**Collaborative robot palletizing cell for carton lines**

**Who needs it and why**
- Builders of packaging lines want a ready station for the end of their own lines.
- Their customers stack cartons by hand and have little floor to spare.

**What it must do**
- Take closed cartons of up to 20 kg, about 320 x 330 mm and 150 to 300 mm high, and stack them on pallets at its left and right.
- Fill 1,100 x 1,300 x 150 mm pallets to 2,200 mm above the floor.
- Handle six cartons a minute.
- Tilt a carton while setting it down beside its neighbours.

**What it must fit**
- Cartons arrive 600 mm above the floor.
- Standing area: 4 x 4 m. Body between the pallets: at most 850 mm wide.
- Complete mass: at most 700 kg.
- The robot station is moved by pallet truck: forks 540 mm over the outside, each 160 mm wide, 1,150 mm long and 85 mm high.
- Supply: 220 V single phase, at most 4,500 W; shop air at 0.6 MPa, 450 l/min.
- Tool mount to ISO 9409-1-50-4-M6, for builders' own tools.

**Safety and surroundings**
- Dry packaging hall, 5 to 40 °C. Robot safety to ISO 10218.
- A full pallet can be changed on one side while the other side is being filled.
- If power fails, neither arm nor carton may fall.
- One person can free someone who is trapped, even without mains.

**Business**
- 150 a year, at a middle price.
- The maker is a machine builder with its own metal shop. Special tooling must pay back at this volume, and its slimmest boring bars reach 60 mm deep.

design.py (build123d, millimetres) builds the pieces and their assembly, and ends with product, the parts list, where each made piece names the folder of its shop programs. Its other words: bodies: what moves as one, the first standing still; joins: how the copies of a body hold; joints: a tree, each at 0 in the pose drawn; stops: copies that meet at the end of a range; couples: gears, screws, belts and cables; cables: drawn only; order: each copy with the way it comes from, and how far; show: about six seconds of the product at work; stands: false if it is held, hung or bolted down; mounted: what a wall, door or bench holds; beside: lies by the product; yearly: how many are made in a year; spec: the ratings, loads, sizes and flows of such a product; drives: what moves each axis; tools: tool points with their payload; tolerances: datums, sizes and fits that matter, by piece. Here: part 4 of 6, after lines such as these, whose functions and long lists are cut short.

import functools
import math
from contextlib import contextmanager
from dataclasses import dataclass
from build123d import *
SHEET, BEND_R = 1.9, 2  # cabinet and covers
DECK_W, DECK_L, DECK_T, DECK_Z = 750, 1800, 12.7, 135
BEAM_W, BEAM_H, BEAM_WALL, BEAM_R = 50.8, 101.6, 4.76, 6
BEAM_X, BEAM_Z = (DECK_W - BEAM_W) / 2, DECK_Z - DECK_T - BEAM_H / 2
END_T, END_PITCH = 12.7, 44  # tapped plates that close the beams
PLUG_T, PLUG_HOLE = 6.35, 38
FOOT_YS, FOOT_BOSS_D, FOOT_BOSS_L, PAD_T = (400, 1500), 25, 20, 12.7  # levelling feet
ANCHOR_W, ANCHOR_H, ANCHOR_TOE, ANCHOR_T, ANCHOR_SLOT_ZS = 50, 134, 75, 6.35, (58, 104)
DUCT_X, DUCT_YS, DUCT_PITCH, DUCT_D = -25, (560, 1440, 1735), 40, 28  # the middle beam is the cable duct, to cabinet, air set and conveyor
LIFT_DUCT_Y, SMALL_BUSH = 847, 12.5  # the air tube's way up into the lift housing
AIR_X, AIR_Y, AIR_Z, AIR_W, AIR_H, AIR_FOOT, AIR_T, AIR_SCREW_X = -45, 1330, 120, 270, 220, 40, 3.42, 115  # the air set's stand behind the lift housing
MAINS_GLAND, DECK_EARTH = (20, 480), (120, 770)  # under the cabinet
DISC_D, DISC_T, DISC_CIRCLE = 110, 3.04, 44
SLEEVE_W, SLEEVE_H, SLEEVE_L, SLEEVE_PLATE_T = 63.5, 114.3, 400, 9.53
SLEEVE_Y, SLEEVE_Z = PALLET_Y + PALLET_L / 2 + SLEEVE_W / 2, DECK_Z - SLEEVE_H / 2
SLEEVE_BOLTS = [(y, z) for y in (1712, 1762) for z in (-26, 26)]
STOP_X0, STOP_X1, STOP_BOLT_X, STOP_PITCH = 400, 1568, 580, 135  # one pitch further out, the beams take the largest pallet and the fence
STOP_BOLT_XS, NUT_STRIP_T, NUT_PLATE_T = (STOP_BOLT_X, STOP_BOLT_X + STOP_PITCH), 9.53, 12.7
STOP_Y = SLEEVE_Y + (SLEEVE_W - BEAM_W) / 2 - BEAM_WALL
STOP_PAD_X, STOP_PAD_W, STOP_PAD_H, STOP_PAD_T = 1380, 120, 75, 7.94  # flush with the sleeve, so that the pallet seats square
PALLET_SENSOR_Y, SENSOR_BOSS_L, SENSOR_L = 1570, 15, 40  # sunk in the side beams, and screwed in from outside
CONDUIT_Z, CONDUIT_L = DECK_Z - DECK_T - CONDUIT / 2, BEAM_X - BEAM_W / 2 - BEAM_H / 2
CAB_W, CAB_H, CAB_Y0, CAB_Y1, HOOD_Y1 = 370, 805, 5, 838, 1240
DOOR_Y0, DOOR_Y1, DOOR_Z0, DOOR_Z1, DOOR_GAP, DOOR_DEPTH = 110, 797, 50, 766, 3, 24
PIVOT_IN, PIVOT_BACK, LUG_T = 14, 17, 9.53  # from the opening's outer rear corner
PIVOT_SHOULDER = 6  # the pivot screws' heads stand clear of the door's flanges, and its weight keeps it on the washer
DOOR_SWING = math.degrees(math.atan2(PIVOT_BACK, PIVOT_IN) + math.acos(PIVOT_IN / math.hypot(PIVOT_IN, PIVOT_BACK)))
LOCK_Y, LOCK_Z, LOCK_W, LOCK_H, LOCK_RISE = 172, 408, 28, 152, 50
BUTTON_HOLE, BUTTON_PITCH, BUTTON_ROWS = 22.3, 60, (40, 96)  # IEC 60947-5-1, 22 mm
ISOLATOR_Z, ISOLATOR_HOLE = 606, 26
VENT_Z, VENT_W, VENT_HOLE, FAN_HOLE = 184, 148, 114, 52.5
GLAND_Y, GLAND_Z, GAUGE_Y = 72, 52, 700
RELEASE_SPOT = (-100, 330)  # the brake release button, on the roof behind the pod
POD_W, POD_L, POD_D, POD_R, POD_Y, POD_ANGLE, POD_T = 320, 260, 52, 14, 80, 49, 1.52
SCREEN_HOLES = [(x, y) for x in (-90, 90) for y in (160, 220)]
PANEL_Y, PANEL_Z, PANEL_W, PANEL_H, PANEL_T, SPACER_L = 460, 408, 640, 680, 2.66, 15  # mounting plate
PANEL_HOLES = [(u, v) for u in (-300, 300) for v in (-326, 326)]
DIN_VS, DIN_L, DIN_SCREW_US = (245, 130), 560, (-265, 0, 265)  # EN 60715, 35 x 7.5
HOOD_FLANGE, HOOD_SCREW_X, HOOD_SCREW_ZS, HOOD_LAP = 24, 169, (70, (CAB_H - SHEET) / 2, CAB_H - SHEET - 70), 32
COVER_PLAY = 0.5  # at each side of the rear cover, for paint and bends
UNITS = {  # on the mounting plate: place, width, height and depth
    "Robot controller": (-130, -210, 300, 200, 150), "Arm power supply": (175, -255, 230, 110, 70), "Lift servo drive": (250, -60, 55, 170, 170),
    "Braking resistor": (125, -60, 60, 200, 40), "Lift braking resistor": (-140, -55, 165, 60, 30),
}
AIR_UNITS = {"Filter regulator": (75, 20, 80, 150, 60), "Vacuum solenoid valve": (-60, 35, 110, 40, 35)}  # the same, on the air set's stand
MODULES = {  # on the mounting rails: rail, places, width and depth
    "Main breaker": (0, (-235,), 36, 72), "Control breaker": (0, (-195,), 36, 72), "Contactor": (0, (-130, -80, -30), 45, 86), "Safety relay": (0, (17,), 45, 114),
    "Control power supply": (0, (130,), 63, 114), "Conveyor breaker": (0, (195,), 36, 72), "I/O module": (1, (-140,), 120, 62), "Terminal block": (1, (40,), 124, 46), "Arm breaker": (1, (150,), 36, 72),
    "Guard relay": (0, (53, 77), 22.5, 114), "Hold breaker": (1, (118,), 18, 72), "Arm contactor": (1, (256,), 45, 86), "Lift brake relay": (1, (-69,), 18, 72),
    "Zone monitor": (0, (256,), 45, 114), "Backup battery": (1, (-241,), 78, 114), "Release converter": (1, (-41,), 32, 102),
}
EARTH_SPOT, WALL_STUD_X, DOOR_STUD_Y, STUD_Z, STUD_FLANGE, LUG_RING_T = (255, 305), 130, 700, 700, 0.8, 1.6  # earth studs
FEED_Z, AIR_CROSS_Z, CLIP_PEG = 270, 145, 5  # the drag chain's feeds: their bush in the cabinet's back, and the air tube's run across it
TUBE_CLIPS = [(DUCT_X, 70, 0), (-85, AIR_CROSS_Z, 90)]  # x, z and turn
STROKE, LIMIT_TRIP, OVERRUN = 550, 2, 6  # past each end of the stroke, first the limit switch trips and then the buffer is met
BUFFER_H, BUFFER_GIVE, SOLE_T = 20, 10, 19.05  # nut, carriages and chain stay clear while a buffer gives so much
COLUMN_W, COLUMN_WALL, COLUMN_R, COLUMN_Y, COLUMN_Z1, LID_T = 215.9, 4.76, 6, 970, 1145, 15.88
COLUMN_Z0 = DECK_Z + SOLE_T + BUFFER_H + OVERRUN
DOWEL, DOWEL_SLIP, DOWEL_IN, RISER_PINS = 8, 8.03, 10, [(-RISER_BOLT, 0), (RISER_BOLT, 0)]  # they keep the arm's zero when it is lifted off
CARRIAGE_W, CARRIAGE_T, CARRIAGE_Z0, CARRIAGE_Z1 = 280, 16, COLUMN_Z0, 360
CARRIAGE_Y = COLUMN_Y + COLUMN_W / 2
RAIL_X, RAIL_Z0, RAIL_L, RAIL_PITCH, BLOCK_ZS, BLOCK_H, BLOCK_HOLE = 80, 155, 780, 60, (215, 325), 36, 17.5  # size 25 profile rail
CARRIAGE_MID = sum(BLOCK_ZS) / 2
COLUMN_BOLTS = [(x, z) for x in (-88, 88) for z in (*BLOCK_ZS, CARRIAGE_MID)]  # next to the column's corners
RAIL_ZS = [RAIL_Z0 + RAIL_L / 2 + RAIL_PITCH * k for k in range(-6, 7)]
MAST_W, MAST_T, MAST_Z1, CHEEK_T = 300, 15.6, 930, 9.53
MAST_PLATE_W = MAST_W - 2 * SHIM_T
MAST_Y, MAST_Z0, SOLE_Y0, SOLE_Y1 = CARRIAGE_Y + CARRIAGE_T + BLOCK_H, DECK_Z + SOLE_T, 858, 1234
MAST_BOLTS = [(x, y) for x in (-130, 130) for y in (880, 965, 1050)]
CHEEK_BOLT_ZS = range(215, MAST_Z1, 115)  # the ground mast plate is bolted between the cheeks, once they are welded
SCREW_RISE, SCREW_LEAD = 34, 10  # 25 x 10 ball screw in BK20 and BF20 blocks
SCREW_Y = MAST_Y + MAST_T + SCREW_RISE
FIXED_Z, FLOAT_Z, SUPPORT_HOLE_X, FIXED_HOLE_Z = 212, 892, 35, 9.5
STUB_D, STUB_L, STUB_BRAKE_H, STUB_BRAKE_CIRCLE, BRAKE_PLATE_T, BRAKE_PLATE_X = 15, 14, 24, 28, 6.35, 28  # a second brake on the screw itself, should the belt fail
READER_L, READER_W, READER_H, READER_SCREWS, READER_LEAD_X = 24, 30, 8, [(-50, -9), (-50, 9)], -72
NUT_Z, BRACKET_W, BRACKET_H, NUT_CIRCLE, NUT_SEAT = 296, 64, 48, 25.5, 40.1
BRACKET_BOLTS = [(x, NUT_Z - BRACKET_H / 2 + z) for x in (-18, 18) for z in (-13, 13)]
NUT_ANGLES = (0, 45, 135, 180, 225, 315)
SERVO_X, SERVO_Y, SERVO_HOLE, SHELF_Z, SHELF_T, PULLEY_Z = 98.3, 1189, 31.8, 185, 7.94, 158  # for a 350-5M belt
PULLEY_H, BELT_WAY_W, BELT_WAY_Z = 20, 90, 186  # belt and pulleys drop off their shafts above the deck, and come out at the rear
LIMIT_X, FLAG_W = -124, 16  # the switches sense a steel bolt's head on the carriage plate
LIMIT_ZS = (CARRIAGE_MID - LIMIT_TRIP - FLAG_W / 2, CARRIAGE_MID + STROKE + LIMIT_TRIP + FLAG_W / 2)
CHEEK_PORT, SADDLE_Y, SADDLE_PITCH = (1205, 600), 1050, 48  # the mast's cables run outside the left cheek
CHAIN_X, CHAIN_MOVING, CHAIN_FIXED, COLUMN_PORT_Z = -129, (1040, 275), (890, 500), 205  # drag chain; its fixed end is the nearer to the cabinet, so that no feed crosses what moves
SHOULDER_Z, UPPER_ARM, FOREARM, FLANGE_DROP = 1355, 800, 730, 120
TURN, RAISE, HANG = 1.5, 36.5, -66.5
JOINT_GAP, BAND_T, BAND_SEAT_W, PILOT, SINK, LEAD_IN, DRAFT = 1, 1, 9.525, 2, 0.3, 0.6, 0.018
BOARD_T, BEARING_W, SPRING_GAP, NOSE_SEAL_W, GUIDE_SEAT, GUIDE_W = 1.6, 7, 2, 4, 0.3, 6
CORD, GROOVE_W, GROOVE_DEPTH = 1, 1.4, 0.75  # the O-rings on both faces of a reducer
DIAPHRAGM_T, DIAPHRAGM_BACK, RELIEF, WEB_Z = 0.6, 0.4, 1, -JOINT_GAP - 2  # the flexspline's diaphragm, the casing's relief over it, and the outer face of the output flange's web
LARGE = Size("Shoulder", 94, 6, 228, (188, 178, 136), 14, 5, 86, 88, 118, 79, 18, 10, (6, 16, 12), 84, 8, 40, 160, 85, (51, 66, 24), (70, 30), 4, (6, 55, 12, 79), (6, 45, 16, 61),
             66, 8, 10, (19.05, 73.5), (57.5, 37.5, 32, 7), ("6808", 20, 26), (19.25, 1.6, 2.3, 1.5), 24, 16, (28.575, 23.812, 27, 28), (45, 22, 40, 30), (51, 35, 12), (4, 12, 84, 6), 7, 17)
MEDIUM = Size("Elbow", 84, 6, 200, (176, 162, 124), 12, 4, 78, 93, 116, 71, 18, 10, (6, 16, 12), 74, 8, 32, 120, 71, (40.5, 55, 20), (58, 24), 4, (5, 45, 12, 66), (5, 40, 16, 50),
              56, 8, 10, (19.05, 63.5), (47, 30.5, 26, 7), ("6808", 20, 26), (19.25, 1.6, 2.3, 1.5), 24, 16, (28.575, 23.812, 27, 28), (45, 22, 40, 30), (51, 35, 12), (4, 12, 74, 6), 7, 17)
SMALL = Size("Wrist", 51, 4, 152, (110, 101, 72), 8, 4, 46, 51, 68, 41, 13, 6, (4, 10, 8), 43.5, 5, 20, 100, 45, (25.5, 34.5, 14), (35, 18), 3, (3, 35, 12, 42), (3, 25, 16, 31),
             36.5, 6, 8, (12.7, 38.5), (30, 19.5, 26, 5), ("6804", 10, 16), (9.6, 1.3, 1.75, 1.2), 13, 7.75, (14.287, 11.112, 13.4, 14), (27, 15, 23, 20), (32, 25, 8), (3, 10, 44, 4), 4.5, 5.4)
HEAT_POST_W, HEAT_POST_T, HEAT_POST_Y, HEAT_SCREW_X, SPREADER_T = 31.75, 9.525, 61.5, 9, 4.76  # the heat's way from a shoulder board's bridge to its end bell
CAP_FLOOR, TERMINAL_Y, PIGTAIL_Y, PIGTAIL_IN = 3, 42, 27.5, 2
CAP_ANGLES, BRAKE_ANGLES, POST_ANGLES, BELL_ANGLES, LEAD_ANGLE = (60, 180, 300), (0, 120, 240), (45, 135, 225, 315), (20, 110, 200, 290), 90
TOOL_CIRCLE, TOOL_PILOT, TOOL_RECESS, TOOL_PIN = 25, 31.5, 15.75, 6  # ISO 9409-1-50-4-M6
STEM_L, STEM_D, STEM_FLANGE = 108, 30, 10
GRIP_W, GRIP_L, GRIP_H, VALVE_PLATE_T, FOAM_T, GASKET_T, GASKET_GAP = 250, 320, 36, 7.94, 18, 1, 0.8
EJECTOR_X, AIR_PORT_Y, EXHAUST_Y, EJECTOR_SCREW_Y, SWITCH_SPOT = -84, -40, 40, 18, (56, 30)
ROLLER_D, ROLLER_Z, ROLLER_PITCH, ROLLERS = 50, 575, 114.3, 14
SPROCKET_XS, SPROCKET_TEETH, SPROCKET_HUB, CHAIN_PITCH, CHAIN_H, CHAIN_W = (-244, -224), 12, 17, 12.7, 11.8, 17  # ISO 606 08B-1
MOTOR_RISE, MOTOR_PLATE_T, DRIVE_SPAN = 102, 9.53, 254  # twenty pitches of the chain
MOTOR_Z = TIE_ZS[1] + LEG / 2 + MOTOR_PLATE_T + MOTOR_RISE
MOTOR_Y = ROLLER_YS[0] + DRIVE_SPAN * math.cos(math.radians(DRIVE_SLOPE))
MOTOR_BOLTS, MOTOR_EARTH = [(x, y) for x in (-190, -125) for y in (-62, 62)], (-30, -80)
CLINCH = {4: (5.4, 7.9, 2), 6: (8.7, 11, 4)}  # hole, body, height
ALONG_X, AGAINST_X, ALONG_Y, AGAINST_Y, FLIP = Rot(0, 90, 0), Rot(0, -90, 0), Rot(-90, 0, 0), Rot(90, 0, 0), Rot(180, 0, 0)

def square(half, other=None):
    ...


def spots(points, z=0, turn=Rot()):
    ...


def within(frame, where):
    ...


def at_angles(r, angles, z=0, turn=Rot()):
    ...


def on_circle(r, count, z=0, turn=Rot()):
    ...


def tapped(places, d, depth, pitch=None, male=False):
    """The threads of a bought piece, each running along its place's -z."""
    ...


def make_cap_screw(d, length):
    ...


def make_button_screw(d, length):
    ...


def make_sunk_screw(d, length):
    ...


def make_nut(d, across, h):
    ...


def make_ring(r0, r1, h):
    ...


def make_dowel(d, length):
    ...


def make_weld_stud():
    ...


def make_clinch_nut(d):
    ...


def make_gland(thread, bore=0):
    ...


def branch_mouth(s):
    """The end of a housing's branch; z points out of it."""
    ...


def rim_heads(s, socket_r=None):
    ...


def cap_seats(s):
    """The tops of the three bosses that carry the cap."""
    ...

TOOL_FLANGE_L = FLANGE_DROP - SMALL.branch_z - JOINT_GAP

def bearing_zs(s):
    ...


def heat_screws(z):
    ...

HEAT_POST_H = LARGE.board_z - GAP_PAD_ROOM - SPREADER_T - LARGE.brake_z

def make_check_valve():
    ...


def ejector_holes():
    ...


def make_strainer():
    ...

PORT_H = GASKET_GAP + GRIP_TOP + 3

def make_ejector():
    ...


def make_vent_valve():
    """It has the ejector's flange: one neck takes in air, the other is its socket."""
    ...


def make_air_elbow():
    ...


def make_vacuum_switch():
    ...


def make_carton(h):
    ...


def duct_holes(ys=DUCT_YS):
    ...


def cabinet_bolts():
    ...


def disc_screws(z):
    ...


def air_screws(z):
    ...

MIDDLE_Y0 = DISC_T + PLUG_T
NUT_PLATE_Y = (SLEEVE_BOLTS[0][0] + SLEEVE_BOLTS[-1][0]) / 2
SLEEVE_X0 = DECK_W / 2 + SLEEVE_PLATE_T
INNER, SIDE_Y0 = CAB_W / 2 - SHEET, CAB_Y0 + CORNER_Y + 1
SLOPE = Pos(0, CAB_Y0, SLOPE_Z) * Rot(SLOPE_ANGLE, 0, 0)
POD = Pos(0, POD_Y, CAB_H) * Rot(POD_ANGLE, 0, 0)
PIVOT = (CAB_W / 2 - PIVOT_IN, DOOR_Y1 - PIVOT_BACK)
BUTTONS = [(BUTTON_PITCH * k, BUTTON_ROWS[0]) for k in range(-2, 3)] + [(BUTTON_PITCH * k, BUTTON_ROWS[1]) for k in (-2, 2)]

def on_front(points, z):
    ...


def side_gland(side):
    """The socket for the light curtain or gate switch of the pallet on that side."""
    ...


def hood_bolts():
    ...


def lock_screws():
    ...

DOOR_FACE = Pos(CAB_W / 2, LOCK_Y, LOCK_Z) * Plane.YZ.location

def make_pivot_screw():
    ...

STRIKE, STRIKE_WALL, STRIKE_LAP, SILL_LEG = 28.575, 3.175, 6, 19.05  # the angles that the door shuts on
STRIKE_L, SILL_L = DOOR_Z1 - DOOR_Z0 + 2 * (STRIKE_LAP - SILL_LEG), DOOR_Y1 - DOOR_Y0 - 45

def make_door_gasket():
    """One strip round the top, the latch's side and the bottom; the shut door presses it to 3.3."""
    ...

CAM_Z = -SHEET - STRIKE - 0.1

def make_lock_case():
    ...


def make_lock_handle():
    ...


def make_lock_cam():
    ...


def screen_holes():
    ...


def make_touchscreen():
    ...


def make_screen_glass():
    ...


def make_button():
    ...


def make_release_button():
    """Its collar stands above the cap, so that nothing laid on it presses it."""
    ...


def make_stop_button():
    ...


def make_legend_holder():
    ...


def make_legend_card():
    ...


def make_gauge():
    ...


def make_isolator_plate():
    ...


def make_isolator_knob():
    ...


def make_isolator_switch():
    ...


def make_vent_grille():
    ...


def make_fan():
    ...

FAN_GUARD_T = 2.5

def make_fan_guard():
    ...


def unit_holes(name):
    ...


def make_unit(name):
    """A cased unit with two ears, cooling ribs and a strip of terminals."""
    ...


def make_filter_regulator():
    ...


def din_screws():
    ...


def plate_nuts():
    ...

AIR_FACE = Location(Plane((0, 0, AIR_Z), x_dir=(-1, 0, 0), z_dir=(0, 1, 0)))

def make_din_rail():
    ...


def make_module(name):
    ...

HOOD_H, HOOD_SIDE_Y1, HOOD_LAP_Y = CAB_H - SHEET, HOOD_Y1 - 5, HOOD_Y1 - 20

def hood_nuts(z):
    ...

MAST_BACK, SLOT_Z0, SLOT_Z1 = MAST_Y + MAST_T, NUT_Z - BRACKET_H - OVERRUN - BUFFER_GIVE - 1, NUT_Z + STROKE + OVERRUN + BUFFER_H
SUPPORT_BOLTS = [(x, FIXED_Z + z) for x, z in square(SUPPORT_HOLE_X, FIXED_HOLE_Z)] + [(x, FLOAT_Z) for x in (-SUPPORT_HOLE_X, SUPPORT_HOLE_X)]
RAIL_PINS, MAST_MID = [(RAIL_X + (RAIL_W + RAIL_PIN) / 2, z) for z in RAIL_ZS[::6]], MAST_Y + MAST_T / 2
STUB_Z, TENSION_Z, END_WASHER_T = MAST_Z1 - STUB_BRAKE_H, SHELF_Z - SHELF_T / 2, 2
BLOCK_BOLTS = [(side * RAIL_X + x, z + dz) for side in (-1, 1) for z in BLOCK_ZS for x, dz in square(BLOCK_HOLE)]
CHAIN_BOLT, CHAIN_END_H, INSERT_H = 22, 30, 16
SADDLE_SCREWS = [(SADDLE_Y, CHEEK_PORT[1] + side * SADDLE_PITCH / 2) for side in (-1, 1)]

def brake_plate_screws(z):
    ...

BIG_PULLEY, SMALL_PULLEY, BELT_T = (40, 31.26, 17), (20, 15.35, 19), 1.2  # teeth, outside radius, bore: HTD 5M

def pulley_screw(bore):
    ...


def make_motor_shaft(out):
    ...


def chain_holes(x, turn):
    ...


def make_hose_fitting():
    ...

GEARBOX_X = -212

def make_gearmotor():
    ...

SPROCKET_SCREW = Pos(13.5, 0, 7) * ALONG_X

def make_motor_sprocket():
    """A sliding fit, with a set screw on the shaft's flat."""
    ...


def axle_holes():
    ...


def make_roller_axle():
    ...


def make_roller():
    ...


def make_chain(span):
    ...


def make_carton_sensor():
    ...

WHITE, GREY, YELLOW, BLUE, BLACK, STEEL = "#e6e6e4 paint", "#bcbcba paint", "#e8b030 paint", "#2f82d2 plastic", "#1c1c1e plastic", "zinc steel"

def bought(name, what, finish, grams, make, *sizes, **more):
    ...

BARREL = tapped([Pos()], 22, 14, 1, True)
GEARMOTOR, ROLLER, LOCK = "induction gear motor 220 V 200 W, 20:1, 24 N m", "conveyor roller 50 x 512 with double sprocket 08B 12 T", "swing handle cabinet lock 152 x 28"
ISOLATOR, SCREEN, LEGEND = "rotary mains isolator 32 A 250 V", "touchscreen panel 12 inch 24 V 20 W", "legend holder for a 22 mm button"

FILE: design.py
bought("Hose fitting", "conduit fitting NW17, M20 x 1.5", BLACK, 18, make_hose_fitting, threads=tapped([Pos()], 20, 10, 1.5, True))
bought("Mains cable gland", "cable gland M20 x 1.5 for a cable of 8 to 13", BLACK, 12, make_gland, 20, 12, threads=tapped([Pos()], 20, 10, 1.5, True))
bought("Guard socket", "eight-pole M12 panel socket in an M20 x 1.5 body, with its cap", BLACK, 22, make_gland, 20, threads=tapped([Pos()], 20, 10, 1.5, True))
bought("Gland nut", "gland lock nut M20 x 1.5", BLACK, 3, make_nut, 20, 26, 6, threads=tapped([Pos(0, 0, 6)], 20, 6, 1.5))
for d in CLINCH:
    bought(f"Clinch nut M{d}", f"CLINCH M{d}", STEEL, 0, make_clinch_nut, d)
bought("Earth stud", "copper-plated steel weld stud M6 x 12", "copper", 3, make_weld_stud, threads=tapped([Pos(0, 0, 12)], 6, 12 - STUD_FLANGE, male=True))
bought("Earth lug", "toothed ring terminal M6 for 4 to 6 mm2", "tin", 1.1, make_ring, 3.2, 6, LUG_RING_T)
bought("Earth screw", "ISO4762 M6x12", STEEL, 0, make_cap_screw, 6, 12)
bought("Earth nut", "serrated lock nut M6", STEEL, 2.4, make_nut, 6, 10, 6, threads=tapped([Pos(0, 0, 6)], 6, 6))
bought("Nut M12", "ISO4032 M12", STEEL, 0, make_nut, 12, 18, 10.8)
bought("Washer M10", "ISO7089 M10", STEEL, 0, make_ring, 5.25, 10, 2)
bought("Washer M12", "ISO7089 M12", STEEL, 0, make_ring, 6.5, 12, 2.5)
bought("Bonded seal M4", "bonded seal M4, 4.5 x 7 x 1", STEEL, 0.2, make_ring, 2.25, 3.5, 1)
bought("Bonded seal M6", "bonded seal M6, 6.7 x 10 x 1", STEEL, 0.3, make_ring, 3.35, 5, 1)
bought("Tool dowel", "ISO2338 6x16", "steel", 0, make_dowel, TOOL_PIN, 16)
bought("Door pivot screw", f"shoulder screw 8 x {PIVOT_SHOULDER}, M6", "blackened steel", 9, make_pivot_screw, threads=tapped([Pos(0, 0, -PIVOT_SHOULDER)], 6, 8, male=True))
bought("Door thrust washer", "nylon spacer washer 8.2 x 16 x 3", "white plastic", 1, make_ring, 4.1, 8, DOOR_GAP, material="PA6")
bought("Door gasket", "self-adhesive foam strip 10 x 5", "black foam", 15, make_door_gasket, material="foam")
bought("Lock case", LOCK, "chrome", 150, make_lock_case, threads=tapped(spots(lock_screws(), 0, FLIP), 4, 7))
bought("Lock handle", LOCK, "chrome", 90, make_lock_handle, threads=tapped([Pos(0, 0, CAM_Z - 3.9) * FLIP], 4, 10))
bought("Lock cam", "lock cam 55 with an 8 mm square", STEEL, 35, make_lock_cam)
bought("Cam washer", "washer ISO 7093 M4", STEEL, 1, make_ring, 2.15, 6, 1)
bought("Touchscreen", SCREEN, BLACK, 2100, make_touchscreen, threads=tapped(screen_holes(), 4, 10))
bought("Touchscreen glass", SCREEN, "#d9d3dc plastic", 120, make_screen_glass)
for n, colour in (("Red", "#d23c46"), ("Green", "#2f9e78"), ("Blue", "#2c4c9c")):
    bought(f"{n} button", f"illuminated push button 22 mm 24 V, {n.lower()}", f"{colour} plastic", 35, make_button, threads=BARREL)
bought("Emergency stop button", "emergency stop button 22 mm, 40 mm head, two channels", "#d23c46 plastic", 55, make_stop_button, threads=BARREL)
bought("Brake release button", "hold-to-run push button 22 mm with guard collar, one make and two break contacts, 24 V 6 A", "#e8b030 plastic", 40, make_release_button, threads=BARREL)
bought("Emergency stop collar", "yellow backing ring 56 for a 22 mm button", "#e8b030 plastic", 4, make_ring, BUTTON_HOLE / 2, 28, 1.5)
bought("Legend holder", LEGEND, BLACK, 2, make_legend_holder)
bought("Legend card", LEGEND, "white plastic", 0.2, make_legend_card)
bought("Panel ring", "knurled fixing ring M22 x 1", BLACK, 2, make_ring, 11, 14.5, 7, threads=tapped([Pos(0, 0, 7)], 22, 7, 1))
bought("Pressure gauge", "digital pressure switch with display 24 V", BLACK, 45, make_gauge, threads=BARREL)
bought("Isolator plate", ISOLATOR, "#c9c9c9 plastic", 40, make_isolator_plate)
bought("Isolator knob", ISOLATOR, BLACK, 35, make_isolator_knob)
bought("Isolator switch", ISOLATOR, "grey plastic", 170, make_isolator_switch, threads=tapped(spots(square(ISOLATOR_HOLE)), 4, 10))
bought("Vent grille", "louvred filter grille 148 with M4 brass inserts", "#cfcfcb plastic", 140, make_vent_grille, threads=tapped(spots(square(FAN_HOLE), 0, FLIP), 4, 6.5))
bought("Cabinet fan", "fan 120 x 25, 24 V 5 W", BLACK, 160, make_fan)
bought("Fan guard", "wire finger guard for a 120 frame", "chrome", 30, make_fan_guard)
bought("Mounting rail", "top-hat rail EN 60715 35 x 7.5", STEEL, 190, make_din_rail)
for name, what, finish, grams in (("Robot controller", "robot controller with CAN FD master, 24 V 60 W", "#3a3d42 paint", 6000), ("Arm power supply", "power supply 220 V to 48 V 62 A 3000 W", "aluminium", 3200),
                                  ("Lift servo drive", "servo drive 220 V 750 W with safe torque off, braking chopper, limit switch inputs and a second encoder input", BLACK, 1300), ("Braking resistor", "braking resistor 1.5 ohm 300 W, 2 kW peak, with 54 V chopper", "aluminium", 800),
                                  ("Lift braking resistor", "aluminium-clad braking resistor 50 ohm 200 W with thermal switch", "aluminium", 480),
                                  ("Vacuum solenoid valve", "3/2 solenoid valve 24 V 2 W, G1/4, latching", "aluminium", 220)):
    bought(name, what, finish, grams, make_unit, name)
bought("Filter regulator", "shut-off valve and filter regulator G3/8, 0.8 MPa, with gauge", "#d0d0d0 paint", 620, make_filter_regulator)
for name, what, finish, grams in (("Main breaker", "two-pole circuit breaker C25 250 V", "white plastic", 220), ("Control breaker", "two-pole circuit breaker C6 250 V", "white plastic", 220),
                                  ("Conveyor breaker", "two-pole motor circuit breaker 1.6 to 2.5 A 250 V", "white plastic", 240), ("Arm breaker", "two-pole DC circuit breaker C40 72 V", "white plastic", 220),
                                  ("Contactor", "contactor 25 A with mirror contact, coil 24 V with suppressor", "grey plastic", 380),
                                  ("Arm contactor", "DC contactor 63 A 72 V with mirror contact, coil 24 V with suppressor", "grey plastic", 420),
                                  ("Hold breaker", "DC circuit breaker C2 72 V", "white plastic", 110), ("Lift brake relay", "force-guided relay 6 A, coil 24 V with suppressor", "grey plastic", 70),
                                  ("Guard relay", "safety relay 24 V for a two-channel light curtain or gate switch", "#e8c820 plastic", 190),
                                  ("Zone monitor", "configurable safety controller 24 V, PL d, with safe position monitoring of three axes", "#e8c820 plastic", 280),
                                  ("Backup battery", "uninterruptible supply 24 V 10 A with a fused 1.3 Ah lead battery", "grey plastic", 1700),
                                  ("Release converter", "DC converter 24 V to 48 V 2 A with decoupling diode", "aluminium", 350),
                                  ("Safety relay", "two-channel safety relay 24 V for stop category 1, two instant and three safety contacts delayed 1 s, 6 A, monitored reset", "#e8c820 plastic", 340),
                                  ("Control power supply", "power supply 220 V to 24 V 10 A 240 W", "aluminium", 900),
                                  ("I/O module", "I/O module 16 in, 16 out, 24 V", "grey plastic", 260), ("Terminal block", "terminal block 20 ways, 32 A", "grey plastic", 240)):
    bought(name, what, finish, grams, make_module, name)
bought("Check valve", "ball check valve cartridge 10 mm", "brass", 3, make_check_valve, material="brass C360")
bought("Vacuum ejector", "multistage vacuum ejector 0.5 MPa, 200 l/min, -85 kPa", "grey plastic", 190, make_ejector, threads=tapped(ejector_holes(), 4, 10) + tapped([Pos(0, AIR_PORT_Y, PORT_H)], 10, 8, 1))
bought("Vent valve", "2/2 solenoid vacuum breaker valve, normally shut, 10 mm orifice, 24 V 4 W", BLACK, 140, make_vent_valve, threads=tapped(ejector_holes(), 4, 10))
bought("Suction strainer", "push-in stainless mesh strainer 12", "stainless steel", 1.5, make_strainer)
bought("Air elbow", "push-in elbow 8 mm, M10 x 1", "nickel", 12, make_air_elbow, threads=tapped([Pos()], 10, 6, 1, True))
bought("Vacuum switch", "vacuum switch M5 with sealing ring, 24 V", "nickel", 12, make_vacuum_switch, threads=tapped([Pos()], 5, 6, male=True))
bought("Conveyor gearmotor", GEARMOTOR, "#15181c paint", 7500, make_gearmotor)
bought("Gearmotor shaft", GEARMOTOR, "steel", 235, make_motor_shaft, GEARBOX_X - SPROCKET_XS[0] + 10)

bought("Motor sprocket", "sprocket 08B 12 T", "steel", 150, make_motor_sprocket, threads=tapped([SPROCKET_SCREW * Pos(0, 0, 3)], 4, 8))
bought("Roller axle", ROLLER, "steel", 700, make_roller_axle, threads=tapped(axle_holes(), 8, 18))
bought("Roller", ROLLER, STEEL, 1450, make_roller)
bought("Roller chain", "roller chain 08B, 30 links", "blackened steel", 265, make_chain, ROLLER_PITCH)
bought("Drive chain", "roller chain 08B, 52 links", "blackened steel", 455, make_chain, DRIVE_SPAN)
bought("Carton sensor", "diffuse photoelectric sensor 24 V", BLACK, 25, make_carton_sensor)


def shifted(shape, z):
    with BuildPart() as part:
        with Locations((0, 0, z)):
            add(shape)
    return part.part


# ---------------------------------------------------------------- where each copy goes, and in what order
places, bodies, joins, joints, couples, drives, order = {}, {"frame": []}, [], [], [], [], []
bench = [order]
X, Y, Z = Vector(1, 0, 0), Vector(0, 1, 0), Vector(0, 0, 1)
SCREWS = {"Cap": ("ISO4762", make_cap_screw), "Button": ("ISO7380", make_button_screw), "Sunk": ("ISO10642", make_sunk_screw)}


def xyz(vector):
    return [round(v, 6) for v in vector]


def z_of(place):
    return place.z_axis.direction


def copy_of(name, body, place):
    places.setdefault(name, []).append(place)
    bodies.setdefault(body, []).append(f"{name}-{len(places[name])}")
    return bodies[body][-1]


def step(copies, way=None, travel=0, then=(), **more):
    """then: further moves on the way out, after the first."""
    moves = {"path": [xyz(move) for move in (way * travel, *then)]} if then else {"from": xyz(way), "travel": travel} if way else {}
    bench[-1].append({"put": copies, **moves, **more})


def fit(name, body, where, way=None, travel=0, join=None, to=(), **more):
    """Puts one copy at each place, in one step, and joins each to the copies named."""
    copies = [copy_of(name, body, place) for place in (where if isinstance(where, list) else [where])]
    step(copies, way, travel, **more)
    joins.extend([copy, other, join] for copy in copies for other in ([to] if isinstance(to, str) else to))
    return copies if isinstance(where, list) else copies[0]


def fit_each(name, body, where, travel, **more):
    """The same for places that face different ways: each copy comes down its own z."""
    ways = {}
    for place in where:
        ways.setdefault(tuple(xyz(z_of(place))), []).append(place)
    return [copy for way, some in ways.items() for copy in fit(name, body, some, Vector(way), travel, **more)]


def screw(kind, d, length, body, where, lock="thread lock", **more):
    name = f"{kind} screw M{d}x{length} with {lock}"
    bought(name, f"{SCREWS[kind][0]} M{d}x{length}", "blackened steel" if kind == "Cap" else STEEL, 0, SCREWS[kind][1], d, length)
    return fit_each(name, body, where, length + 2, **more)


def weld(name, where, way, to, body="frame", travel=60):
    return fit(name, body, where, way, travel, "weld", to)


@contextmanager
def aside(name, way=None, travel=0):
    """What is put inside this block is built on the bench first, and then goes in as one."""
    bench.append([])
    yield
    steps = bench.pop()
    bench[-1].append({"group": name, "steps": steps})
    step([f"@{name}"], way, travel)


def hinge(name, on, moves, place, **more):
    joints.append({"name": name, "type": "hinge", "on": on, "moves": moves, "at": xyz(place.position), "axis": xyz(z_of(place)), **more})


def earth_stud(body, place, to):
    fit("Earth stud", body, place, z_of(place), 20, "weld", to)
    fit("Earth lug", body, place * Pos(0, 0, STUD_FLANGE), z_of(place), 20)
    fit("Earth nut", body, place * Pos(0, 0, STUD_FLANGE + LUG_RING_T), z_of(place), 20)


def earth_screw(place):
    fit("Earth lug", "frame", place, Z, 20)
    fit("Earth screw", "frame", place * Pos(0, 0, LUG_RING_T), Z, 20)


DECK, ON_SIDE = Pos(0, 0, DECK_Z), Plane.YZ.location
DECK_SCREW, CONVEYOR_SCREW = DECK * Pos(*DECK_EARTH, 0), Pos(0, MOTOR_Y, MOTOR_Z - MOTOR_RISE) * Pos(*MOTOR_EARTH, 0)


def sensor_place(side):
    return Pos(side * (BEAM_X - BEAM_W / 2), PALLET_SENSOR_Y, CONDUIT_Z) * Rot(0, side * 90, 0)


def build_base():
    deck = fit("Deck", "frame", DECK)
    duct = weld("Middle beam", Pos(0, MIDDLE_Y0, BEAM_Z) * ALONG_Y, -Z, deck)
    for side in (-1, 1):
        at = lambda y: Pos(side * BEAM_X, y, BEAM_Z) * ALONG_Y
        conduit = weld("Lead conduit", Pos(side * BEAM_H / 2, PALLET_SENSOR_Y, CONDUIT_Z) * Rot(0, side * 90, 0), -Z, [deck, duct])
        beam = weld("Side beam", at(END_T), side * X, [deck, conduit])
        weld("Nut plate", Pos(0, NUT_PLATE_Y, SLEEVE_Z) * Rot(0, 90 + 90 * side, 0) * Pos(BEAM_WALL - DECK_W / 2, 0, 0) * ON_SIDE, Y, beam, travel=120)
        weld("Sensor boss", sensor_place(side), -side * X, beam, travel=20)
        weld("Beam end", at(0), -Y, [beam, deck])
        weld("Beam end", at(DECK_L - END_T), Y, [beam, deck])
        weld("Foot boss", spots([(side * BEAM_X, y) for y in FOOT_YS], BEAM_Z - BEAM_H / 2), -Z, beam)
    weld("Duct plug", Pos(0, DISC_T, BEAM_Z) * ALONG_Y, -Y, [duct, deck])
    for k, foot in enumerate((side * BEAM_X, y) for side in (-1, 1) for y in FOOT_YS):
        with aside(f"base foot {k + 1}", -Z, 40):
            fit("Base levelling foot", "frame", Pos(*foot, 0))
            fit("Thin nut M12", "frame", Pos(*foot, BEAM_Z - BEAM_H / 2 - 6), Z, 40)
    inside = [Pos(side * (BEAM_H / 2 - BEAM_WALL), PALLET_SENSOR_Y, CONDUIT_Z) * Rot(0, -side * 90, 0) for side in (-1, 1)]
    fit_each("Small cable bush", "frame", inside, 20, join="press", to=duct, then=[Y * 260])
    fit("Duct cover", "frame", Pos(0, 0, BEAM_Z) * ALONG_Y, -Y, 30)
    screw("Button", 4, 10, "frame", within(Pos(0, 0, BEAM_Z) * AGAINST_Y, spots(square(PLUG_HOLE))))
    fit("Cable disc", "frame", Pos(DUCT_X, DUCT_YS[2], DECK_Z), Z, 30)
    screw("Button", 4, 10, "frame", disc_screws(DECK_Z + DISC_T))
    fit("Cable bush", "frame", spots(duct_holes(DUCT_YS[:2]), DECK_Z) + spots(duct_holes(DUCT_YS[2:]), DECK_Z + DISC_T), Z, 25, "press", deck)
    fit("Small cable bush", "frame", DECK * Pos(DUCT_X, LIFT_DUCT_Y, 0), Z, 10, "press", deck)
    fit("Mains cable gland", "frame", DECK * Pos(*MAINS_GLAND, 0), Z, 20)
    earth_screw(DECK_SCREW)
    fit_each("Pallet sensor", "frame", [sensor_place(side) * Pos(0, 0, SENSOR_BOSS_L) for side in (-1, 1)], 100)
    for side in (-1, 1):
        anchor(Pos(side * BEAM_X, 0, 0), BEAM_Z)


def anchor(place, z):
    fit("Anchor bracket", "frame", place, -place.y_axis.direction, 30)
    holes = [place * Pos(0, -ANCHOR_T, z + side * END_PITCH / 2) * AGAINST_Y for side in (-1, 1)]
    fit_each("Washer M10", "frame", holes, 20)
    screw("Cap", 10, 25, "frame", [hole * Pos(0, 0, 2) for hole in holes])


def build_pallet_stops():
    for side, hand in ((-1, "left"), (1, "right")):
        at = lambda x, y=SLEEVE_Y: Pos(0, y, SLEEVE_Z) * Rot(0, 90 - 90 * side, 0) * Pos(x, 0, 0) * ON_SIDE
        with aside(f"{hand} sleeve", side * X, 40):
            weld("Stop sleeve", at(SLEEVE_X0), side * X, fit("Sleeve plate", "frame", at(DECK_W / 2)))
        bolts = [at(SLEEVE_X0) * Pos(y - SLEEVE_Y, z, 0) for y, z in SLEEVE_BOLTS]
        screw("Cap", 10, 25, "frame", bolts)
        with aside(f"{hand} stop beam", side * X, SLEEVE_L):
            beam = fit("Stop beam", "frame", at(STOP_X0, STOP_Y))
            weld("Nut strip", Pos(side * STOP_BOLT_X, STOP_Y + BEAM_W / 2 - BEAM_WALL, SLEEVE_Z) * AGAINST_Y, -side * X, beam, travel=350)
            weld("Stop beam end", at(STOP_X1, STOP_Y), side * X, beam)
            weld("Stop pad", Pos(side * STOP_PAD_X, STOP_Y - BEAM_W / 2, SLEEVE_Z) * AGAINST_Y, -Y, beam)
        screw("Cap", 8, 20, "frame", [Pos(side * x, SLEEVE_Y + SLEEVE_W / 2, SLEEVE_Z) * ALONG_Y for x in STOP_BOLT_XS])
        anchor(Pos(side * (STOP_X1 + END_T), STOP_Y, 0) * Rot(0, 0, side * 90), SLEEVE_Z)


def build_lift():
    on_mast = lambda points, y, turn: [Pos(x, y, z) * turn for x, z in points]
    axis, servo = Pos(0, SCREW_Y, 0), Pos(SERVO_X, SERVO_Y, SHELF_Z + SHELF_T)
    with aside("mast", Z, 200):
        sole = fit("Mast sole", "frame", DECK)
        cheeks = weld("Mast cheek", [Pos(x, 0, 0) * ON_SIDE for x in (-MAST_W / 2 - CHEEK_T, MAST_W / 2)], Z, sole)
        weld("Servo shelf", Pos(SERVO_X, SERVO_Y, SHELF_Z), Y, cheeks, travel=100)
        plate = fit("Mast plate", "frame", Pos(0, MAST_BACK, 0) * AGAINST_Y, -Y, 300)
        fit("Mast shim", "frame", [Pos(x, MAST_MID, z) * ON_SIDE for x in (-MAST_W / 2, MAST_PLATE_W / 2) for z in CHEEK_BOLT_ZS], Y, 100)
        screw("Cap", 8, 25, "frame", [Pos(side * (MAST_W / 2 + CHEEK_T), MAST_MID, z) * Rot(0, side * 90, 0) for side in (-1, 1) for z in CHEEK_BOLT_ZS])
        fit("Rail pin", "frame", on_mast(RAIL_PINS, MAST_Y + 12, AGAINST_Y), -Y, 30, "press", plate)
        rails = fit("Lift rail", "frame", spots([(-RAIL_X, MAST_Y), (RAIL_X, MAST_Y)], RAIL_Z0), -Y, 300)
        screw("Cap", 6, 25, "frame", on_mast([(side * RAIL_X, z) for side in (-1, 1) for z in RAIL_ZS], MAST_Y - 13, AGAINST_Y))
        for z in BLOCK_ZS:
            fit("Lift carriage", "column", [Pos(side * RAIL_X, MAST_Y, z) * Rot(0, 90 - 90 * side, 0) for side in (-1, 1)], Z, 800)
        low = fit("Lift buffer", "frame", Pos(0, CARRIAGE_Y + CARRIAGE_T / 2, MAST_Z0), Z, 30, "glue", sole)
        high = fit("Lift buffer", "frame", Pos(0, MAST_MID, SLOT_Z1 - BUFFER_H), Y, 110, "glue", plate)
        with aside("carriage plate", -Y, 260):
            carrier = fit("Carriage plate", "column", Pos(0, CARRIAGE_Y + CARRIAGE_T, 0) * AGAINST_Y)
            fit("Switch flag with thread lock", "column", Pos(LIMIT_X, CARRIAGE_Y + CARRIAGE_T, CARRIAGE_MID) * ALONG_Y, Y, 20)
        screw("Cap", 6, 16, "column", on_mast(BLOCK_BOLTS, CARRIAGE_Y + 6.5, AGAINST_Y))
        bracket = fit("Nut bracket", "column", axis * Pos(0, 0, NUT_Z), Y, 150)
        screw("Cap", 8, 25, "column", on_mast(BRACKET_BOLTS, CARRIAGE_Y + 8.5, AGAINST_Y))
        step([copy_of("Fixed bearing block", "frame", axis * Pos(0, 0, FIXED_Z)), copy_of("Fixed bearing inner ring", "ball screw", axis * Pos(0, 0, FIXED_Z))], Z, 5, [Y * 100])
        screw("Cap", 8, 65, "frame", on_mast(SUPPORT_BOLTS[:4], SCREW_Y + 16, ALONG_Y))
        spindle, nut = copy_of("Ball screw", "ball screw", axis), copy_of("Ball nut", "column", axis * Pos(0, 0, NUT_Z))
        step([spindle, nut], Z, 800)
        screw("Button", 6, 25, "column", within(axis, at_angles(NUT_CIRCLE, NUT_ANGLES, NUT_Z + 12)))
        fit("Screw lock nut", "ball screw", axis * Pos(0, 0, FIXED_Z - 31.5), -Z, 60)
        ring_top = copy_of("Floating bearing inner ring", "ball screw", axis * Pos(0, 0, FLOAT_Z))
        step([copy_of("Floating bearing block", "frame", axis * Pos(0, 0, FLOAT_Z)), ring_top], Z, 50)
        joins.append([ring_top, spindle, "press"])
        screw("Cap", 8, 65, "frame", on_mast(SUPPORT_BOLTS[4:], SCREW_Y + 16, ALONG_Y))
        with aside("screw brake", Z, 40):
            step([copy_of("Screw brake", "frame", axis * Pos(0, 0, STUB_Z)), copy_of("Screw brake disc", "ball screw", axis * Pos(0, 0, STUB_Z))])
            fit("Brake plate", "frame", axis * Pos(0, 0, MAST_Z1), Z, 20)
            screw("Sunk", 4, 12, "frame", within(axis, at_angles(STUB_BRAKE_CIRCLE, BRAKE_ANGLES, MAST_Z1 + BRAKE_PLATE_T - SINK)))
        screw("Sunk", 6, 16, "frame", within(axis, brake_plate_screws(MAST_Z1 + BRAKE_PLATE_T - SINK)))
        motor = [copy_of("Lift servo", "frame", servo), copy_of("Lift servo shaft", "servo shaft", servo)]
        step(motor, Z, 40, [Y * 150])
        fit("Tension plate", "frame", servo * Pos(0, 0, -2 * SHELF_T), -Z, 5, then=[-X * 3, -Z * 50])
        screw("Cap", 6, 30, "frame", within(servo, spots(square(SERVO_HOLE), 14)), "nylon patch", then=[Z * 160, Y * 120])
        fit("Tension bolt", "frame", Pos(MAST_W / 2 + CHEEK_T, SERVO_Y, TENSION_Z) * ALONG_X, X, 35)
        fit("Screw encoder ring", "ball screw", axis * Pos(0, 0, PULLEY_Z + PULLEY_H), -Z, 60, "glue", spindle)
        fit("Screw encoder head", "frame", axis * Pos(0, 0, SHELF_Z), -Z, 15, then=[Y * 80])
        screw("Button", 4, 14, "frame", within(axis, spots(READER_SCREWS, SHELF_Z + SHELF_T)))
        big = fit("Screw pulley", "ball screw", axis * Pos(0, 0, PULLEY_Z), -Z, 50)
        fit("Set screw M4x5 with thread lock", "ball screw", axis * Pos(0, 0, PULLEY_Z) * pulley_screw(BIG_PULLEY[2]), X, 26)
        small = fit("Servo pulley", "servo shaft", Pos(SERVO_X, SERVO_Y, PULLEY_Z), -Z, 50)
        fit("Set screw M4x5 with thread lock", "servo shaft", Pos(SERVO_X, SERVO_Y, PULLEY_Z) * pulley_screw(SMALL_PULLEY[2]), X, 10)
        for body, end in (("ball screw", axis * Pos(0, 0, PULLEY_Z) * FLIP), ("servo shaft", Pos(SERVO_X, SERVO_Y, PULLEY_Z) * FLIP)):
            fit("Shaft end washer", body, end, -Z, 20)
            fit("Pulley bolt with nylon patch", body, end * Pos(0, 0, END_WASHER_T), -Z, 14)
        belt = fit("Lift belt", "frame", axis * Pos(0, 0, PULLEY_Z + 2.5) * Rot(0, 0, math.degrees(math.atan2(SERVO_Y - SCREW_Y, SERVO_X))), in_place="wound")
        fit_each("Lift limit switch", "frame", on_mast([(LIMIT_X, z) for z in LIMIT_ZS], MAST_BACK, ALONG_Y), 140)
        fit("Short cable bush", "frame", Pos(-MAST_W / 2, *CHEEK_PORT) * ALONG_X, X, 15, "press", cheeks[0])
        outside = Pos(-MAST_W / 2 - CHEEK_T, SADDLE_Y, CHEEK_PORT[1]) * Rot(0, 0, 180) * ON_SIDE
        fit("Cable saddle", "frame", outside, -X, 30)
        screw("Button", 4, 10, "frame", within(outside, spots([(0, z - CHEEK_PORT[1]) for _, z in SADDLE_SCREWS], 2)), "nylon patch")
        end = Pos(CHAIN_X, *CHAIN_FIXED)
        anchorage = fit("Drag chain fixed end", "frame", end, X, 60)
        fit("Strain relief insert", "frame", end * Pos(0, 0, INSERT_H / 2 - CHAIN_END_H) * FLIP, -Z, 25, "press", anchorage)
        screw("Cap", 6, 25, "frame", within(end, chain_holes(-MAST_W / 2 - CHEEK_T - CHAIN_X, AGAINST_X)), "nylon patch")
    fit("Washer M12", "frame", spots(MAST_BOLTS, MAST_Z0), Z, 20)
    screw("Cap", 12, 35, "frame", spots(MAST_BOLTS, MAST_Z0 + 2.5))
    with aside("column", Z, 800):
        tube = fit("Column", "column", Pos(0, COLUMN_Y, COLUMN_Z0))
        lid = weld("Column lid", Pos(0, COLUMN_Y, COLUMN_Z1 - LID_T), Z, tube, "column")
        fit("Riser dowel", "column", within(Pos(0, COLUMN_Y, COLUMN_Z1), spots(RISER_PINS, -DOWEL_IN)), Z, 20, "press", lid)
        fit("Short cable bush", "column", Pos(-COLUMN_W / 2, CHAIN_MOVING[0], COLUMN_PORT_Z) * AGAINST_X, -X, 15, "press", tube)
        end = Pos(CHAIN_X, *CHAIN_MOVING) * Rot(0, 0, 180)
        follower = fit("Drag chain moving end", "column", end, -X, 40)
        fit("Strain relief insert", "column", Pos(CHAIN_X, *CHAIN_MOVING) * Pos(0, 0, INSERT_H / 2 - CHAIN_END_H), -Z, 20, "press", follower)
        screw("Cap", 4, 40, "column", within(end, chain_holes(14, ALONG_X)), "nylon patch")
    screw("Cap", 10, 20, "column", on_mast(COLUMN_BOLTS, CARRIAGE_Y - COLUMN_WALL, AGAINST_Y))
    joints.append({"name": "lift", "type": "slide", "on": "frame", "moves": "column", "at": [RAIL_X, MAST_Y - 15, CARRIAGE_MID], "axis": [0, 0, 1], "range": [-OVERRUN, STROKE + OVERRUN]})
    hinge("ball screw", "frame", "ball screw", axis * Pos(0, 0, FIXED_Z))
    hinge("lift servo", "frame", "servo shaft", servo * Pos(0, 0, 15))
    couples.append({"follows": "ball screw", "drive": "lift", "ratio": -360 / SCREW_LEAD, "between": [spindle, nut], "unit": True})
    couples.append({"follows": "lift servo", "drive": "ball screw", "between": [small, big], "belt": belt})
    drives.append({"joint": "lift", "by": motor, "rated": 2500, "peak": 7000, "speed": 170, "brake": True})
    return [{"joint": "lift", "at": -OVERRUN, "between": [carrier, low]}, {"joint": "lift", "at": STROKE + OVERRUN, "between": [bracket, high]}]


PANEL = DECK * Pos(SPACER_L + PANEL_T - INNER, PANEL_Y, PANEL_Z) * ON_SIDE
WALL_STUD, DOOR_STUD = DECK * Pos(WALL_STUD_X, CAB_Y1 - SHEET, STUD_Z) * AGAINST_Y, DECK * Pos(INNER, DOOR_STUD_Y, STUD_Z) * AGAINST_X


RELEASE = DECK * Pos(*RELEASE_SPOT, CAB_H)


def build_cabinet():
    with aside("cabinet", Z, 1050):
        left = fit("Cabinet left side", "frame", DECK)
        weld("Plate boss", within(PANEL, spots(PANEL_HOLES, -PANEL_T - SPACER_L)), X, left)
        back = weld("Cabinet back", DECK * Pos(0, CAB_Y1, 0) * AGAINST_Y, X, left)
        earth_stud("frame", WALL_STUD, back)
        with aside("door frame", X, 60):
            right = fit("Cabinet right side", "frame", DECK)
            weld("Door lug", [DECK * Pos(*PIVOT, z) for z in (DOOR_Z0 - LUG_T, DOOR_Z1)], -X, right)
            corner = DECK * Pos(INNER - STRIKE, DOOR_Y0 - STRIKE_LAP, 0)
            strike = weld("Door strike", corner * Pos(0, 0, (DOOR_Z0 + DOOR_Z1 - STRIKE_L) / 2), -X, right)
            weld("Door sill", [corner * Pos(0, SILL_L, DOOR_Z0 - STRIKE_LAP) * AGAINST_Y, corner * Pos(0, 0, DOOR_Z1 + STRIKE_LAP) * ALONG_Y], -X, right)
        joins.append([right, back, "weld"])
        front = weld("Cabinet front", DECK, -Y, [left, right])
        roof = weld("Cabinet roof", DECK, Z, [left, right, back, front])
        with aside("pod", Z, 60):
            band = fit("Pod band", "frame", DECK * POD)
            face = weld("Pod front", DECK * POD, z_of(POD), band)
            rear = weld("Pod back", DECK * POD * Pos(0, 0, -POD_D), -z_of(POD), band)
        joins.extend([piece, roof, "weld"] for piece in (band, face, rear))
        fit("Short cable bush", "frame", DECK * Pos(CHAIN_X, CAB_Y1 - SHEET, FEED_Z) * AGAINST_Y, -Y, 15, "press", back)
        fit("Tube clip", "frame", [DECK * Pos(x, CAB_Y1, z) * ALONG_Y * Rot(0, 0, turn) for x, z, turn in TUBE_CLIPS], Y, 15, "snap", back)
        fit_lift_housing()
        fit_controls()
        fit_electrics()
        fit("Door gasket", "frame", DECK, X, 40, "glue", strike)
        door_stop = hang_door(right)
    open_door = {copy: [400, 0, 0] for copy in bodies["door"] + bodies["latch"]}
    for bolt in spots(cabinet_bolts(), DECK_Z + SHEET):
        screw("Cap", 8, 12, "frame", [bolt], then=[Vector(100 - bolt.position.X, 0, 0), Vector(0, DOOR_Y0 + 200 - bolt.position.Y, 0), Z * 200, X * 150], aside=open_door)
    fit("Rear cover", "frame", DECK, Y, 50)
    screw("Button", 4, 10, "frame", [DECK * Pos(side * (CAB_W / 2 + COVER_PLAY + SHEET), HOOD_LAP_Y, z) * Rot(0, side * 90, 0) for side in (-1, 1) for z in HOOD_SCREW_ZS])
    return door_stop


def from_below(place, x=80):
    """The way out of the cabinet through its open floor."""
    return [Vector(x - place.position.X, 300 - place.position.Y, 0), -Z * (CAB_H + 100)]


def fit_lift_housing():
    with aside("lift housing", Y, 60):
        top = fit("Lift housing top", "frame", DECK * Pos(0, COLUMN_Y, HOOD_H))
        sides = [DECK * Pos(0, 0, HOOD_H / 2) * Rot(0, turn, 0) for turn in (0, 180)]
        walls = weld("Lift housing side", sides, -Z, top)
        for place, wall in zip(sides, walls):
            fit_each("Clinch nut M4", "frame", [place * p for z in HOOD_SCREW_ZS for p in hood_nuts(z - HOOD_H / 2)], 10, join="press", to=wall)
        fit("Column brush", "frame", DECK * Pos(0, COLUMN_Y, HOOD_H), -Z, 820, "glue", top)
    screw("Button", 4, 10, "frame", [DECK * Pos(x, CAB_Y1 - SHEET, z) * AGAINST_Y for x, z in hood_bolts()])


def fit_controls():
    for name, place in zip(("Red button", "Green button", "Red button", "Blue button", "Emergency stop button", "Blue button", "Blue button"), within(DECK * SLOPE, spots(BUTTONS))):
        step([copy_of(n, "frame", place) for n in (["Emergency stop collar"] if "stop" in name else ["Legend holder", "Legend card"])], z_of(place), 20)
        fit(name, "frame", place * Pos(0, 0, 1.5), z_of(place), 55)
        fit("Panel ring", "frame", place * Pos(0, 0, -SHEET - 7), -z_of(place), 48, then=[-Z * 60] + from_below(place))
    fit("Pressure gauge", "frame", DECK * Pos(0, GAUGE_Y, CAB_H), Z, 30)
    fit("Panel ring", "frame", DECK * Pos(0, GAUGE_Y, CAB_H - SHEET - 7), -Z, 28, then=[-Z * (CAB_H + 100)])
    fit("Brake release button", "frame", RELEASE, Z, 55)
    fit("Panel ring", "frame", RELEASE * Pos(0, 0, -SHEET - 7), -Z, 48, then=from_below(RELEASE))
    screen = [copy_of(n, "frame", DECK * POD) for n in ("Touchscreen", "Touchscreen glass")]
    step(screen, z_of(POD), 60)
    joins.append(screen + ["glue"])
    screw("Button", 4, 10, "frame", within(DECK * POD, spots(SCREEN_HOLES, -POD_D, FLIP)), "nylon patch")
    (switch,), (vent,) = (within(DECK, on_front([(0, 0)], z)) for z in (ISOLATOR_Z, VENT_Z))
    fit("Isolator switch", "frame", switch * Pos(0, 0, -SHEET), Y, 30, then=from_below(switch))
    step([copy_of(n, "frame", switch) for n in ("Isolator plate", "Isolator knob")], -Y, 30)
    screw("Cap", 4, 14, "frame", within(switch, spots(square(ISOLATOR_HOLE), 4)), "nylon patch")
    fit("Vent grille", "frame", vent, -Y, 30)
    fit("Cabinet fan", "frame", vent * Pos(0, 0, -SHEET) * FLIP, Y, 30, then=from_below(vent))
    fit("Fan guard", "frame", vent * Pos(0, 0, -SHEET - 25) * FLIP, Y, 30, then=from_below(vent))
    screw("Cap", 4, 35, "frame", within(vent, spots(square(FAN_HOLE), -SHEET - 25 - FAN_GUARD_T, FLIP)), "nylon patch", then=from_below(vent))
    for gland in (DECK * side_gland(side) for side in (-1, 1)):
        fit("Guard socket", "frame", gland, z_of(gland), 20)
        fit("Gland nut", "frame", gland * Pos(0, 0, -SHEET - 6), -z_of(gland), 20, then=from_below(gland))


def fit_units(units, face):
    for name, (u, v, *_) in units.items():
        fit(name, "frame", face * Pos(u, v, 0), z_of(face), 200)
        screw("Button", 4, 8, "frame", within(face * Pos(u, v, 2), spots(unit_holes(name))))


AIR_STAND = DECK * Pos(AIR_X, AIR_Y, 0)
AIR_PANEL = AIR_STAND * AIR_FACE


def build_air_set():
    with aside("air set", Z, 60):
        fit("Air set stand", "frame", AIR_STAND)
        fit_units(AIR_UNITS, AIR_PANEL)
    screw("Cap", 6, 12, "frame", within(AIR_STAND, air_screws(AIR_T)))


def fit_electrics():
    with aside("wired plate", X, 400):
        plate = fit("Mounting plate", "frame", PANEL)
        fit("Clinch nut M4", "frame", within(PANEL, spots(plate_nuts(), -PANEL_T, FLIP)), -X, 10, "press", plate)
        earth_stud("frame", PANEL * Pos(*EARTH_SPOT, 0), plate)
        rails = fit("Mounting rail", "frame", within(PANEL, spots([(0, v) for v in DIN_VS])), X, 30)
        screw("Button", 4, 8, "frame", within(PANEL, spots(din_screws(), 1)))
        for name, (row, us, _, _) in MODULES.items():
            for u in us:
                fit(name, "frame", PANEL * Pos(u, DIN_VS[row], 0), X, 130, "snap", rails[row])
        fit_units(UNITS, PANEL)
    screw("Cap", 6, 12, "frame", within(PANEL, spots(PANEL_HOLES)))

def hang_door(frame_side):
    face, spindle = DECK * DOOR_FACE, DECK * DOOR_FACE * Pos(0, LOCK_RISE, 0)
    fit("Door thrust washer", "frame", DECK * Pos(*PIVOT, DOOR_Z0), Z, 20)
    with aside("door", X, 60):
        door = fit("Door", "door", DECK)
        earth_stud("door", DOOR_STUD, door)
        case, handle = copy_of("Lock case", "door", face), copy_of("Lock handle", "latch", spindle)
        step([case, handle], X, 50)
        screw("Button", 4, 8, "door", within(face, spots(lock_screws(), -SHEET, FLIP)))
    for pivot in (DECK * Pos(*PIVOT, DOOR_Z0 + PIVOT_SHOULDER), DECK * Pos(*PIVOT, DOOR_Z1 - PIVOT_SHOULDER) * FLIP):
        fit("Door pivot screw", "frame", pivot, z_of(pivot), 16, then=[-X * 60] + from_below(pivot, 100))
    fit("Lock cam", "latch", spindle, -X, 15, then=from_below(spindle, 120))
    fit("Cam washer", "latch", spindle * Pos(0, 0, CAM_Z - 5), -X, 10, then=from_below(spindle, 120))
    screw("Button", 4, 10, "latch", [spindle * Pos(0, 0, CAM_Z - 5) * FLIP], then=from_below(spindle, 120))
    hinge("door", "frame", "door", DECK * Pos(*PIVOT, DOOR_Z0 + 4), range=[0, round(DOOR_SWING, 1)], after={"latch": 90}, holds_by="hand")
    hinge("latch", "door", "latch", spindle, holds_by=[handle, case])
    return [{"joint": "door", "at": round(DOOR_SWING, 1), "between": [door, frame_side]}]


# The arm: each housing's frame, from the foot out.
def past_branch(housing, s):
    """The frame of the output flange that sits in this housing's branch."""
    return housing * branch_mouth(s) * Pos(0, 0, JOINT_GAP)


def on_flange(flange, s):
    """The frame of the housing whose branch takes this output flange."""
    return flange * Pos(0, 0, -JOINT_GAP) * branch_mouth(s).inverse()


def arm_frames():
    foot = Pos(0, COLUMN_Y, SHOULDER_Z - LARGE.branch_z)
    j1 = foot * Rot(0, 0, TURN)
    j2 = past_branch(j1, LARGE) * Rot(0, 0, 90 + RAISE)
    j3 = j2 * Pos(UPPER_ARM, 0, LARGE.branch_z - MEDIUM.branch_z) * Rot(0, 0, 180)
    f3 = j3 * Rot(0, 0, HANG - RAISE + 180)
    corner = on_flange(f3, MEDIUM)
    j4 = corner * Location(Plane((SMALL.branch_z, 0, MEDIUM.branch_z - FOREARM), x_dir=(0, 0, 1), z_dir=(-1, 0, 0)))
    f4 = j4 * Rot(0, 0, HANG + 180)
    j5 = on_flange(f4, SMALL)
    f5 = j5 * Rot(0, 0, 90)
    j6 = on_flange(f5, SMALL)
    f6 = j6 * Rot(0, 0, -90 - TURN)
    return [j1, j2, j3, j4, j5, j6], [foot, past_branch(j1, LARGE), f3, f4, f5, f6], corner


HOUSINGS, FLANGES, CORNER = arm_frames()
# The ranges are the joints' own. In the cell the controller keeps them well inside what hose, cabinet and conveyor leave free
AXES = [  # name, size, the body with the housing, the body with the flange, range about the straight pose, its value in the pose, rated, peak, speed
    ("J1", LARGE, "shoulder", "column", 360, TURN, 580, 800, 120),
    ("J2", LARGE, "upper arm", "shoulder", 360, RAISE - 90, 580, 800, 120),
    ("J3", MEDIUM, "upper arm", "forearm", 165, HANG - RAISE, 280, 450, 150),
    ("J4", SMALL, "forearm", "wrist 1", 360, HANG, 64, 105, 180),
    ("J5", SMALL, "wrist 1", "wrist 2", 360, 0, 64, 105, 180),
    ("J6", SMALL, "wrist 2", "tool", 360, 0, 64, 105, 180),
]
GRIPPER = FLANGES[5] * Pos(0, 0, -JOINT_GAP - TOOL_FLANGE_L - STEM_L)
PAD_DROP = GRIP_H + GASKET_GAP + VALVE_PLATE_T + FOAM_T
bought("Carton", "closed carton 320 x 330", "#b48c64 card", 450, make_carton, GRIPPER.position.Z - PAD_DROP - ROLLER_Z - ROLLER_D / 2, material="card", prop=True)


def press_bearing(s, place, way, shaft, rotor, case):
    inner = copy_of(f"Bearing {s.bearing[0]} inner ring", rotor, place)
    step([inner, copy_of(f"Bearing {s.bearing[0]} outer ring", case, place)], way, 75)
    joins.append([inner, shaft, "press"])


def fit_heat_sink(body, housing):
    up, top = z_of(housing), LARGE.brake_z + HEAT_POST_H
    fit("Heat post", body, housing * Pos(0, 0, LARGE.brake_z), up, 70)
    spreader = fit("Heat spreader", body, housing * Pos(0, 0, top), up, 30)
    screw("Cap", 5, 50, body, within(housing, heat_screws(top + SPREADER_T)))
    fit("Gap pad", body, housing * Pos(0, 0, top + SPREADER_T), up, 30, "glue", spreader)


def build_drive(k):
    """Motor, brake, reducer, output flange, encoders and boards of one axis, into its housing."""
    axis, s, case, out, span, pose, rated, peak, speed = AXES[k]
    h, f, n, rotor, shared = HOUSINGS[k], FLANGES[k], s.name, f"{axis} rotor", "Small" if s is SMALL else "Large"
    up, at = z_of(h), lambda z: h * Pos(0, 0, z)
    with aside(f"{axis} drive", -up, s.brake_z + 50):
        casing = fit(f"{n} motor casing", case, h)
        stator = fit(f"{n} stator", case, h, up, 60, "glue", casing)
        fit(f"{shared} wave spring", case, at(s.spring_z), up, 80)
        with aside(f"{axis} rotor", up, 140):
            shaft = fit(f"{n} rotor shaft", rotor, h)
            magnets = fit(f"{n} rotor", rotor, h, up, 100, "glue", shaft)
            press_bearing(s, at(bearing_zs(s)[0]), -up, shaft, rotor, case)
        fit(f"{n} end bell", case, h, up, 55)
        screw("Cap", 3, 16, case, within(h, at_angles(s.bell_circle, BELL_ANGLES, s.brake_z)))
        press_bearing(s, at(bearing_zs(s)[1]), up, shaft, rotor, case)
        fit(f"{shared} snap ring", rotor, at(s.brake_z), up, 35, "snap", shaft)
        disc = copy_of(f"{n} brake disc", rotor, h)
        step([copy_of(f"{n} brake", case, h), disc], up, 45)
        screw("Cap", 3, s.brake[3], case, within(h, at_angles(s.brake[2], BRAKE_ANGLES, s.brake_z + s.brake[1])))
        fit(f"{shared} motor encoder ring", rotor, at(s.ring_z), up, 20, "glue", shaft)
        fit(f"{shared} rotor seal", case, at(s.seal_z) * FLIP, -up, 70, "press", casing)
        with aside(f"{axis} reducer", -up, 70):
            wave, flex, rigid = copy_of(f"{n} wave generator", rotor, h), copy_of(f"{n} flexspline", case, h), copy_of(f"{n} circular spline", out, f)
            step([wave, flex, copy_of(f"{n} output bearing outer ring", case, h), copy_of(f"{n} output bearing inner ring", out, f), rigid])
            fit(f"{n} rim O-ring", case, at(s.casing_z - GROOVE_DEPTH + CORD / 2), up, 10)
        joins.extend([[disc, shaft, "press"], [wave, shaft, "press"]])
    d, length, count, circle = s.gear_screws
    screw("Cap", d, length, case, within(h, on_circle(circle, count, s.race_z, FLIP)))
    fit(f"{n} shaft seal", case, h, -up, 20, "press", housings[k])
    fit(f"{n} reducer O-ring", out, f * Pos(0, 0, s.spline_z + GROOVE_DEPTH - CORD / 2), -up, 20)
    with aside(f"{axis} output", -up, s.reader_z + 10):
        flange = fit(f"{n} output flange", out, f)
        fit(f"{shared} nose seal", out, f * Pos(0, 0, s.recess_z), up, 20, "press", flange)
        tube = fit(f"{n} output tube", out, f, up, 20, "glue", flange)
    d, length, count, circle = s.output_screws
    screw("Cap", d, length, out, within(f, on_circle(circle, count, WEB_Z, FLIP)))
    fit(f"{shared} support ring", rotor, at(s.ring_z + 3 - GUIDE_W), up, 60, "press", shaft)
    fit(f"{shared} output encoder ring", out, f * Pos(0, 0, s.ring_z), up, 50, "press", tube)
    posts = lambda z: within(h, at_angles(s.posts[0], POST_ANGLES, z))
    fit(f"Standoff M3x{s.posts[1]}", case, posts(s.brake_z), up, 70)
    fit(f"{shared} encoder reader board", case, at(s.reader_z), up, 40)
    fit(f"Standoff M3x{s.posts[2]}", case, posts(s.reader_z + BOARD_T), up, 40)
    if s is LARGE:
        fit_heat_sink(case, h)
    fit(f"{shared} drive board", case, at(s.board_z), up, 30)
    screw("Cap", 3, 6, case, posts(s.board_z + BOARD_T))
    on, moves, turn = (out, case, -1) if k < 2 else (case, out, 1)
    hinge(axis, on, moves, at(s.race_z + s.race[1] / 2), range=[-span - pose, span - pose])
    hinge(rotor, case, rotor, at(s.stack_z))
    couples.append({"follows": rotor, "drive": axis, "ratio": turn * s.ratio, "between": [wave, flex if k < 2 else rigid], "unit": True})
    drives.append({"joint": axis, "by": [stator, magnets], "rated": rated, "peak": peak, "speed": speed, "brake": True})


def close_socket(s, body, mouth, holder, heads=None, band=None):
    """The ring of radial screws through a socket, and the rubber band over them."""
    screw("Sunk", *s.rim_screws[:2], body, within(mouth, heads or rim_heads(s)))
    fit(band or f"{s.name} seal band", body, mouth, join="press", to=holder, in_place="opened")


def fit_cap(s, body, housing, casting):
    fit(f"{s.name} cap gasket", body, housing, z_of(housing), 80, "glue", casting)
    fit(f"{s.name} cap", body, housing, z_of(housing), 110)
    screw("Cap", *s.cap_screws[:2], body, [housing * seat * Pos(0, 0, CAP_FLOOR) for seat in cap_seats(s)], "nylon patch", then=[z_of(housing) * 80, X * 1700] if housing is HOUSINGS[4] else ())


housings = {}


def build_joint(k, way):
    axis, s, case = AXES[k][:3]
    with aside(f"{axis} joint", way, 60):
        housings[k] = fit(f"{s.name} housing", case, HOUSINGS[k])
        build_drive(k)
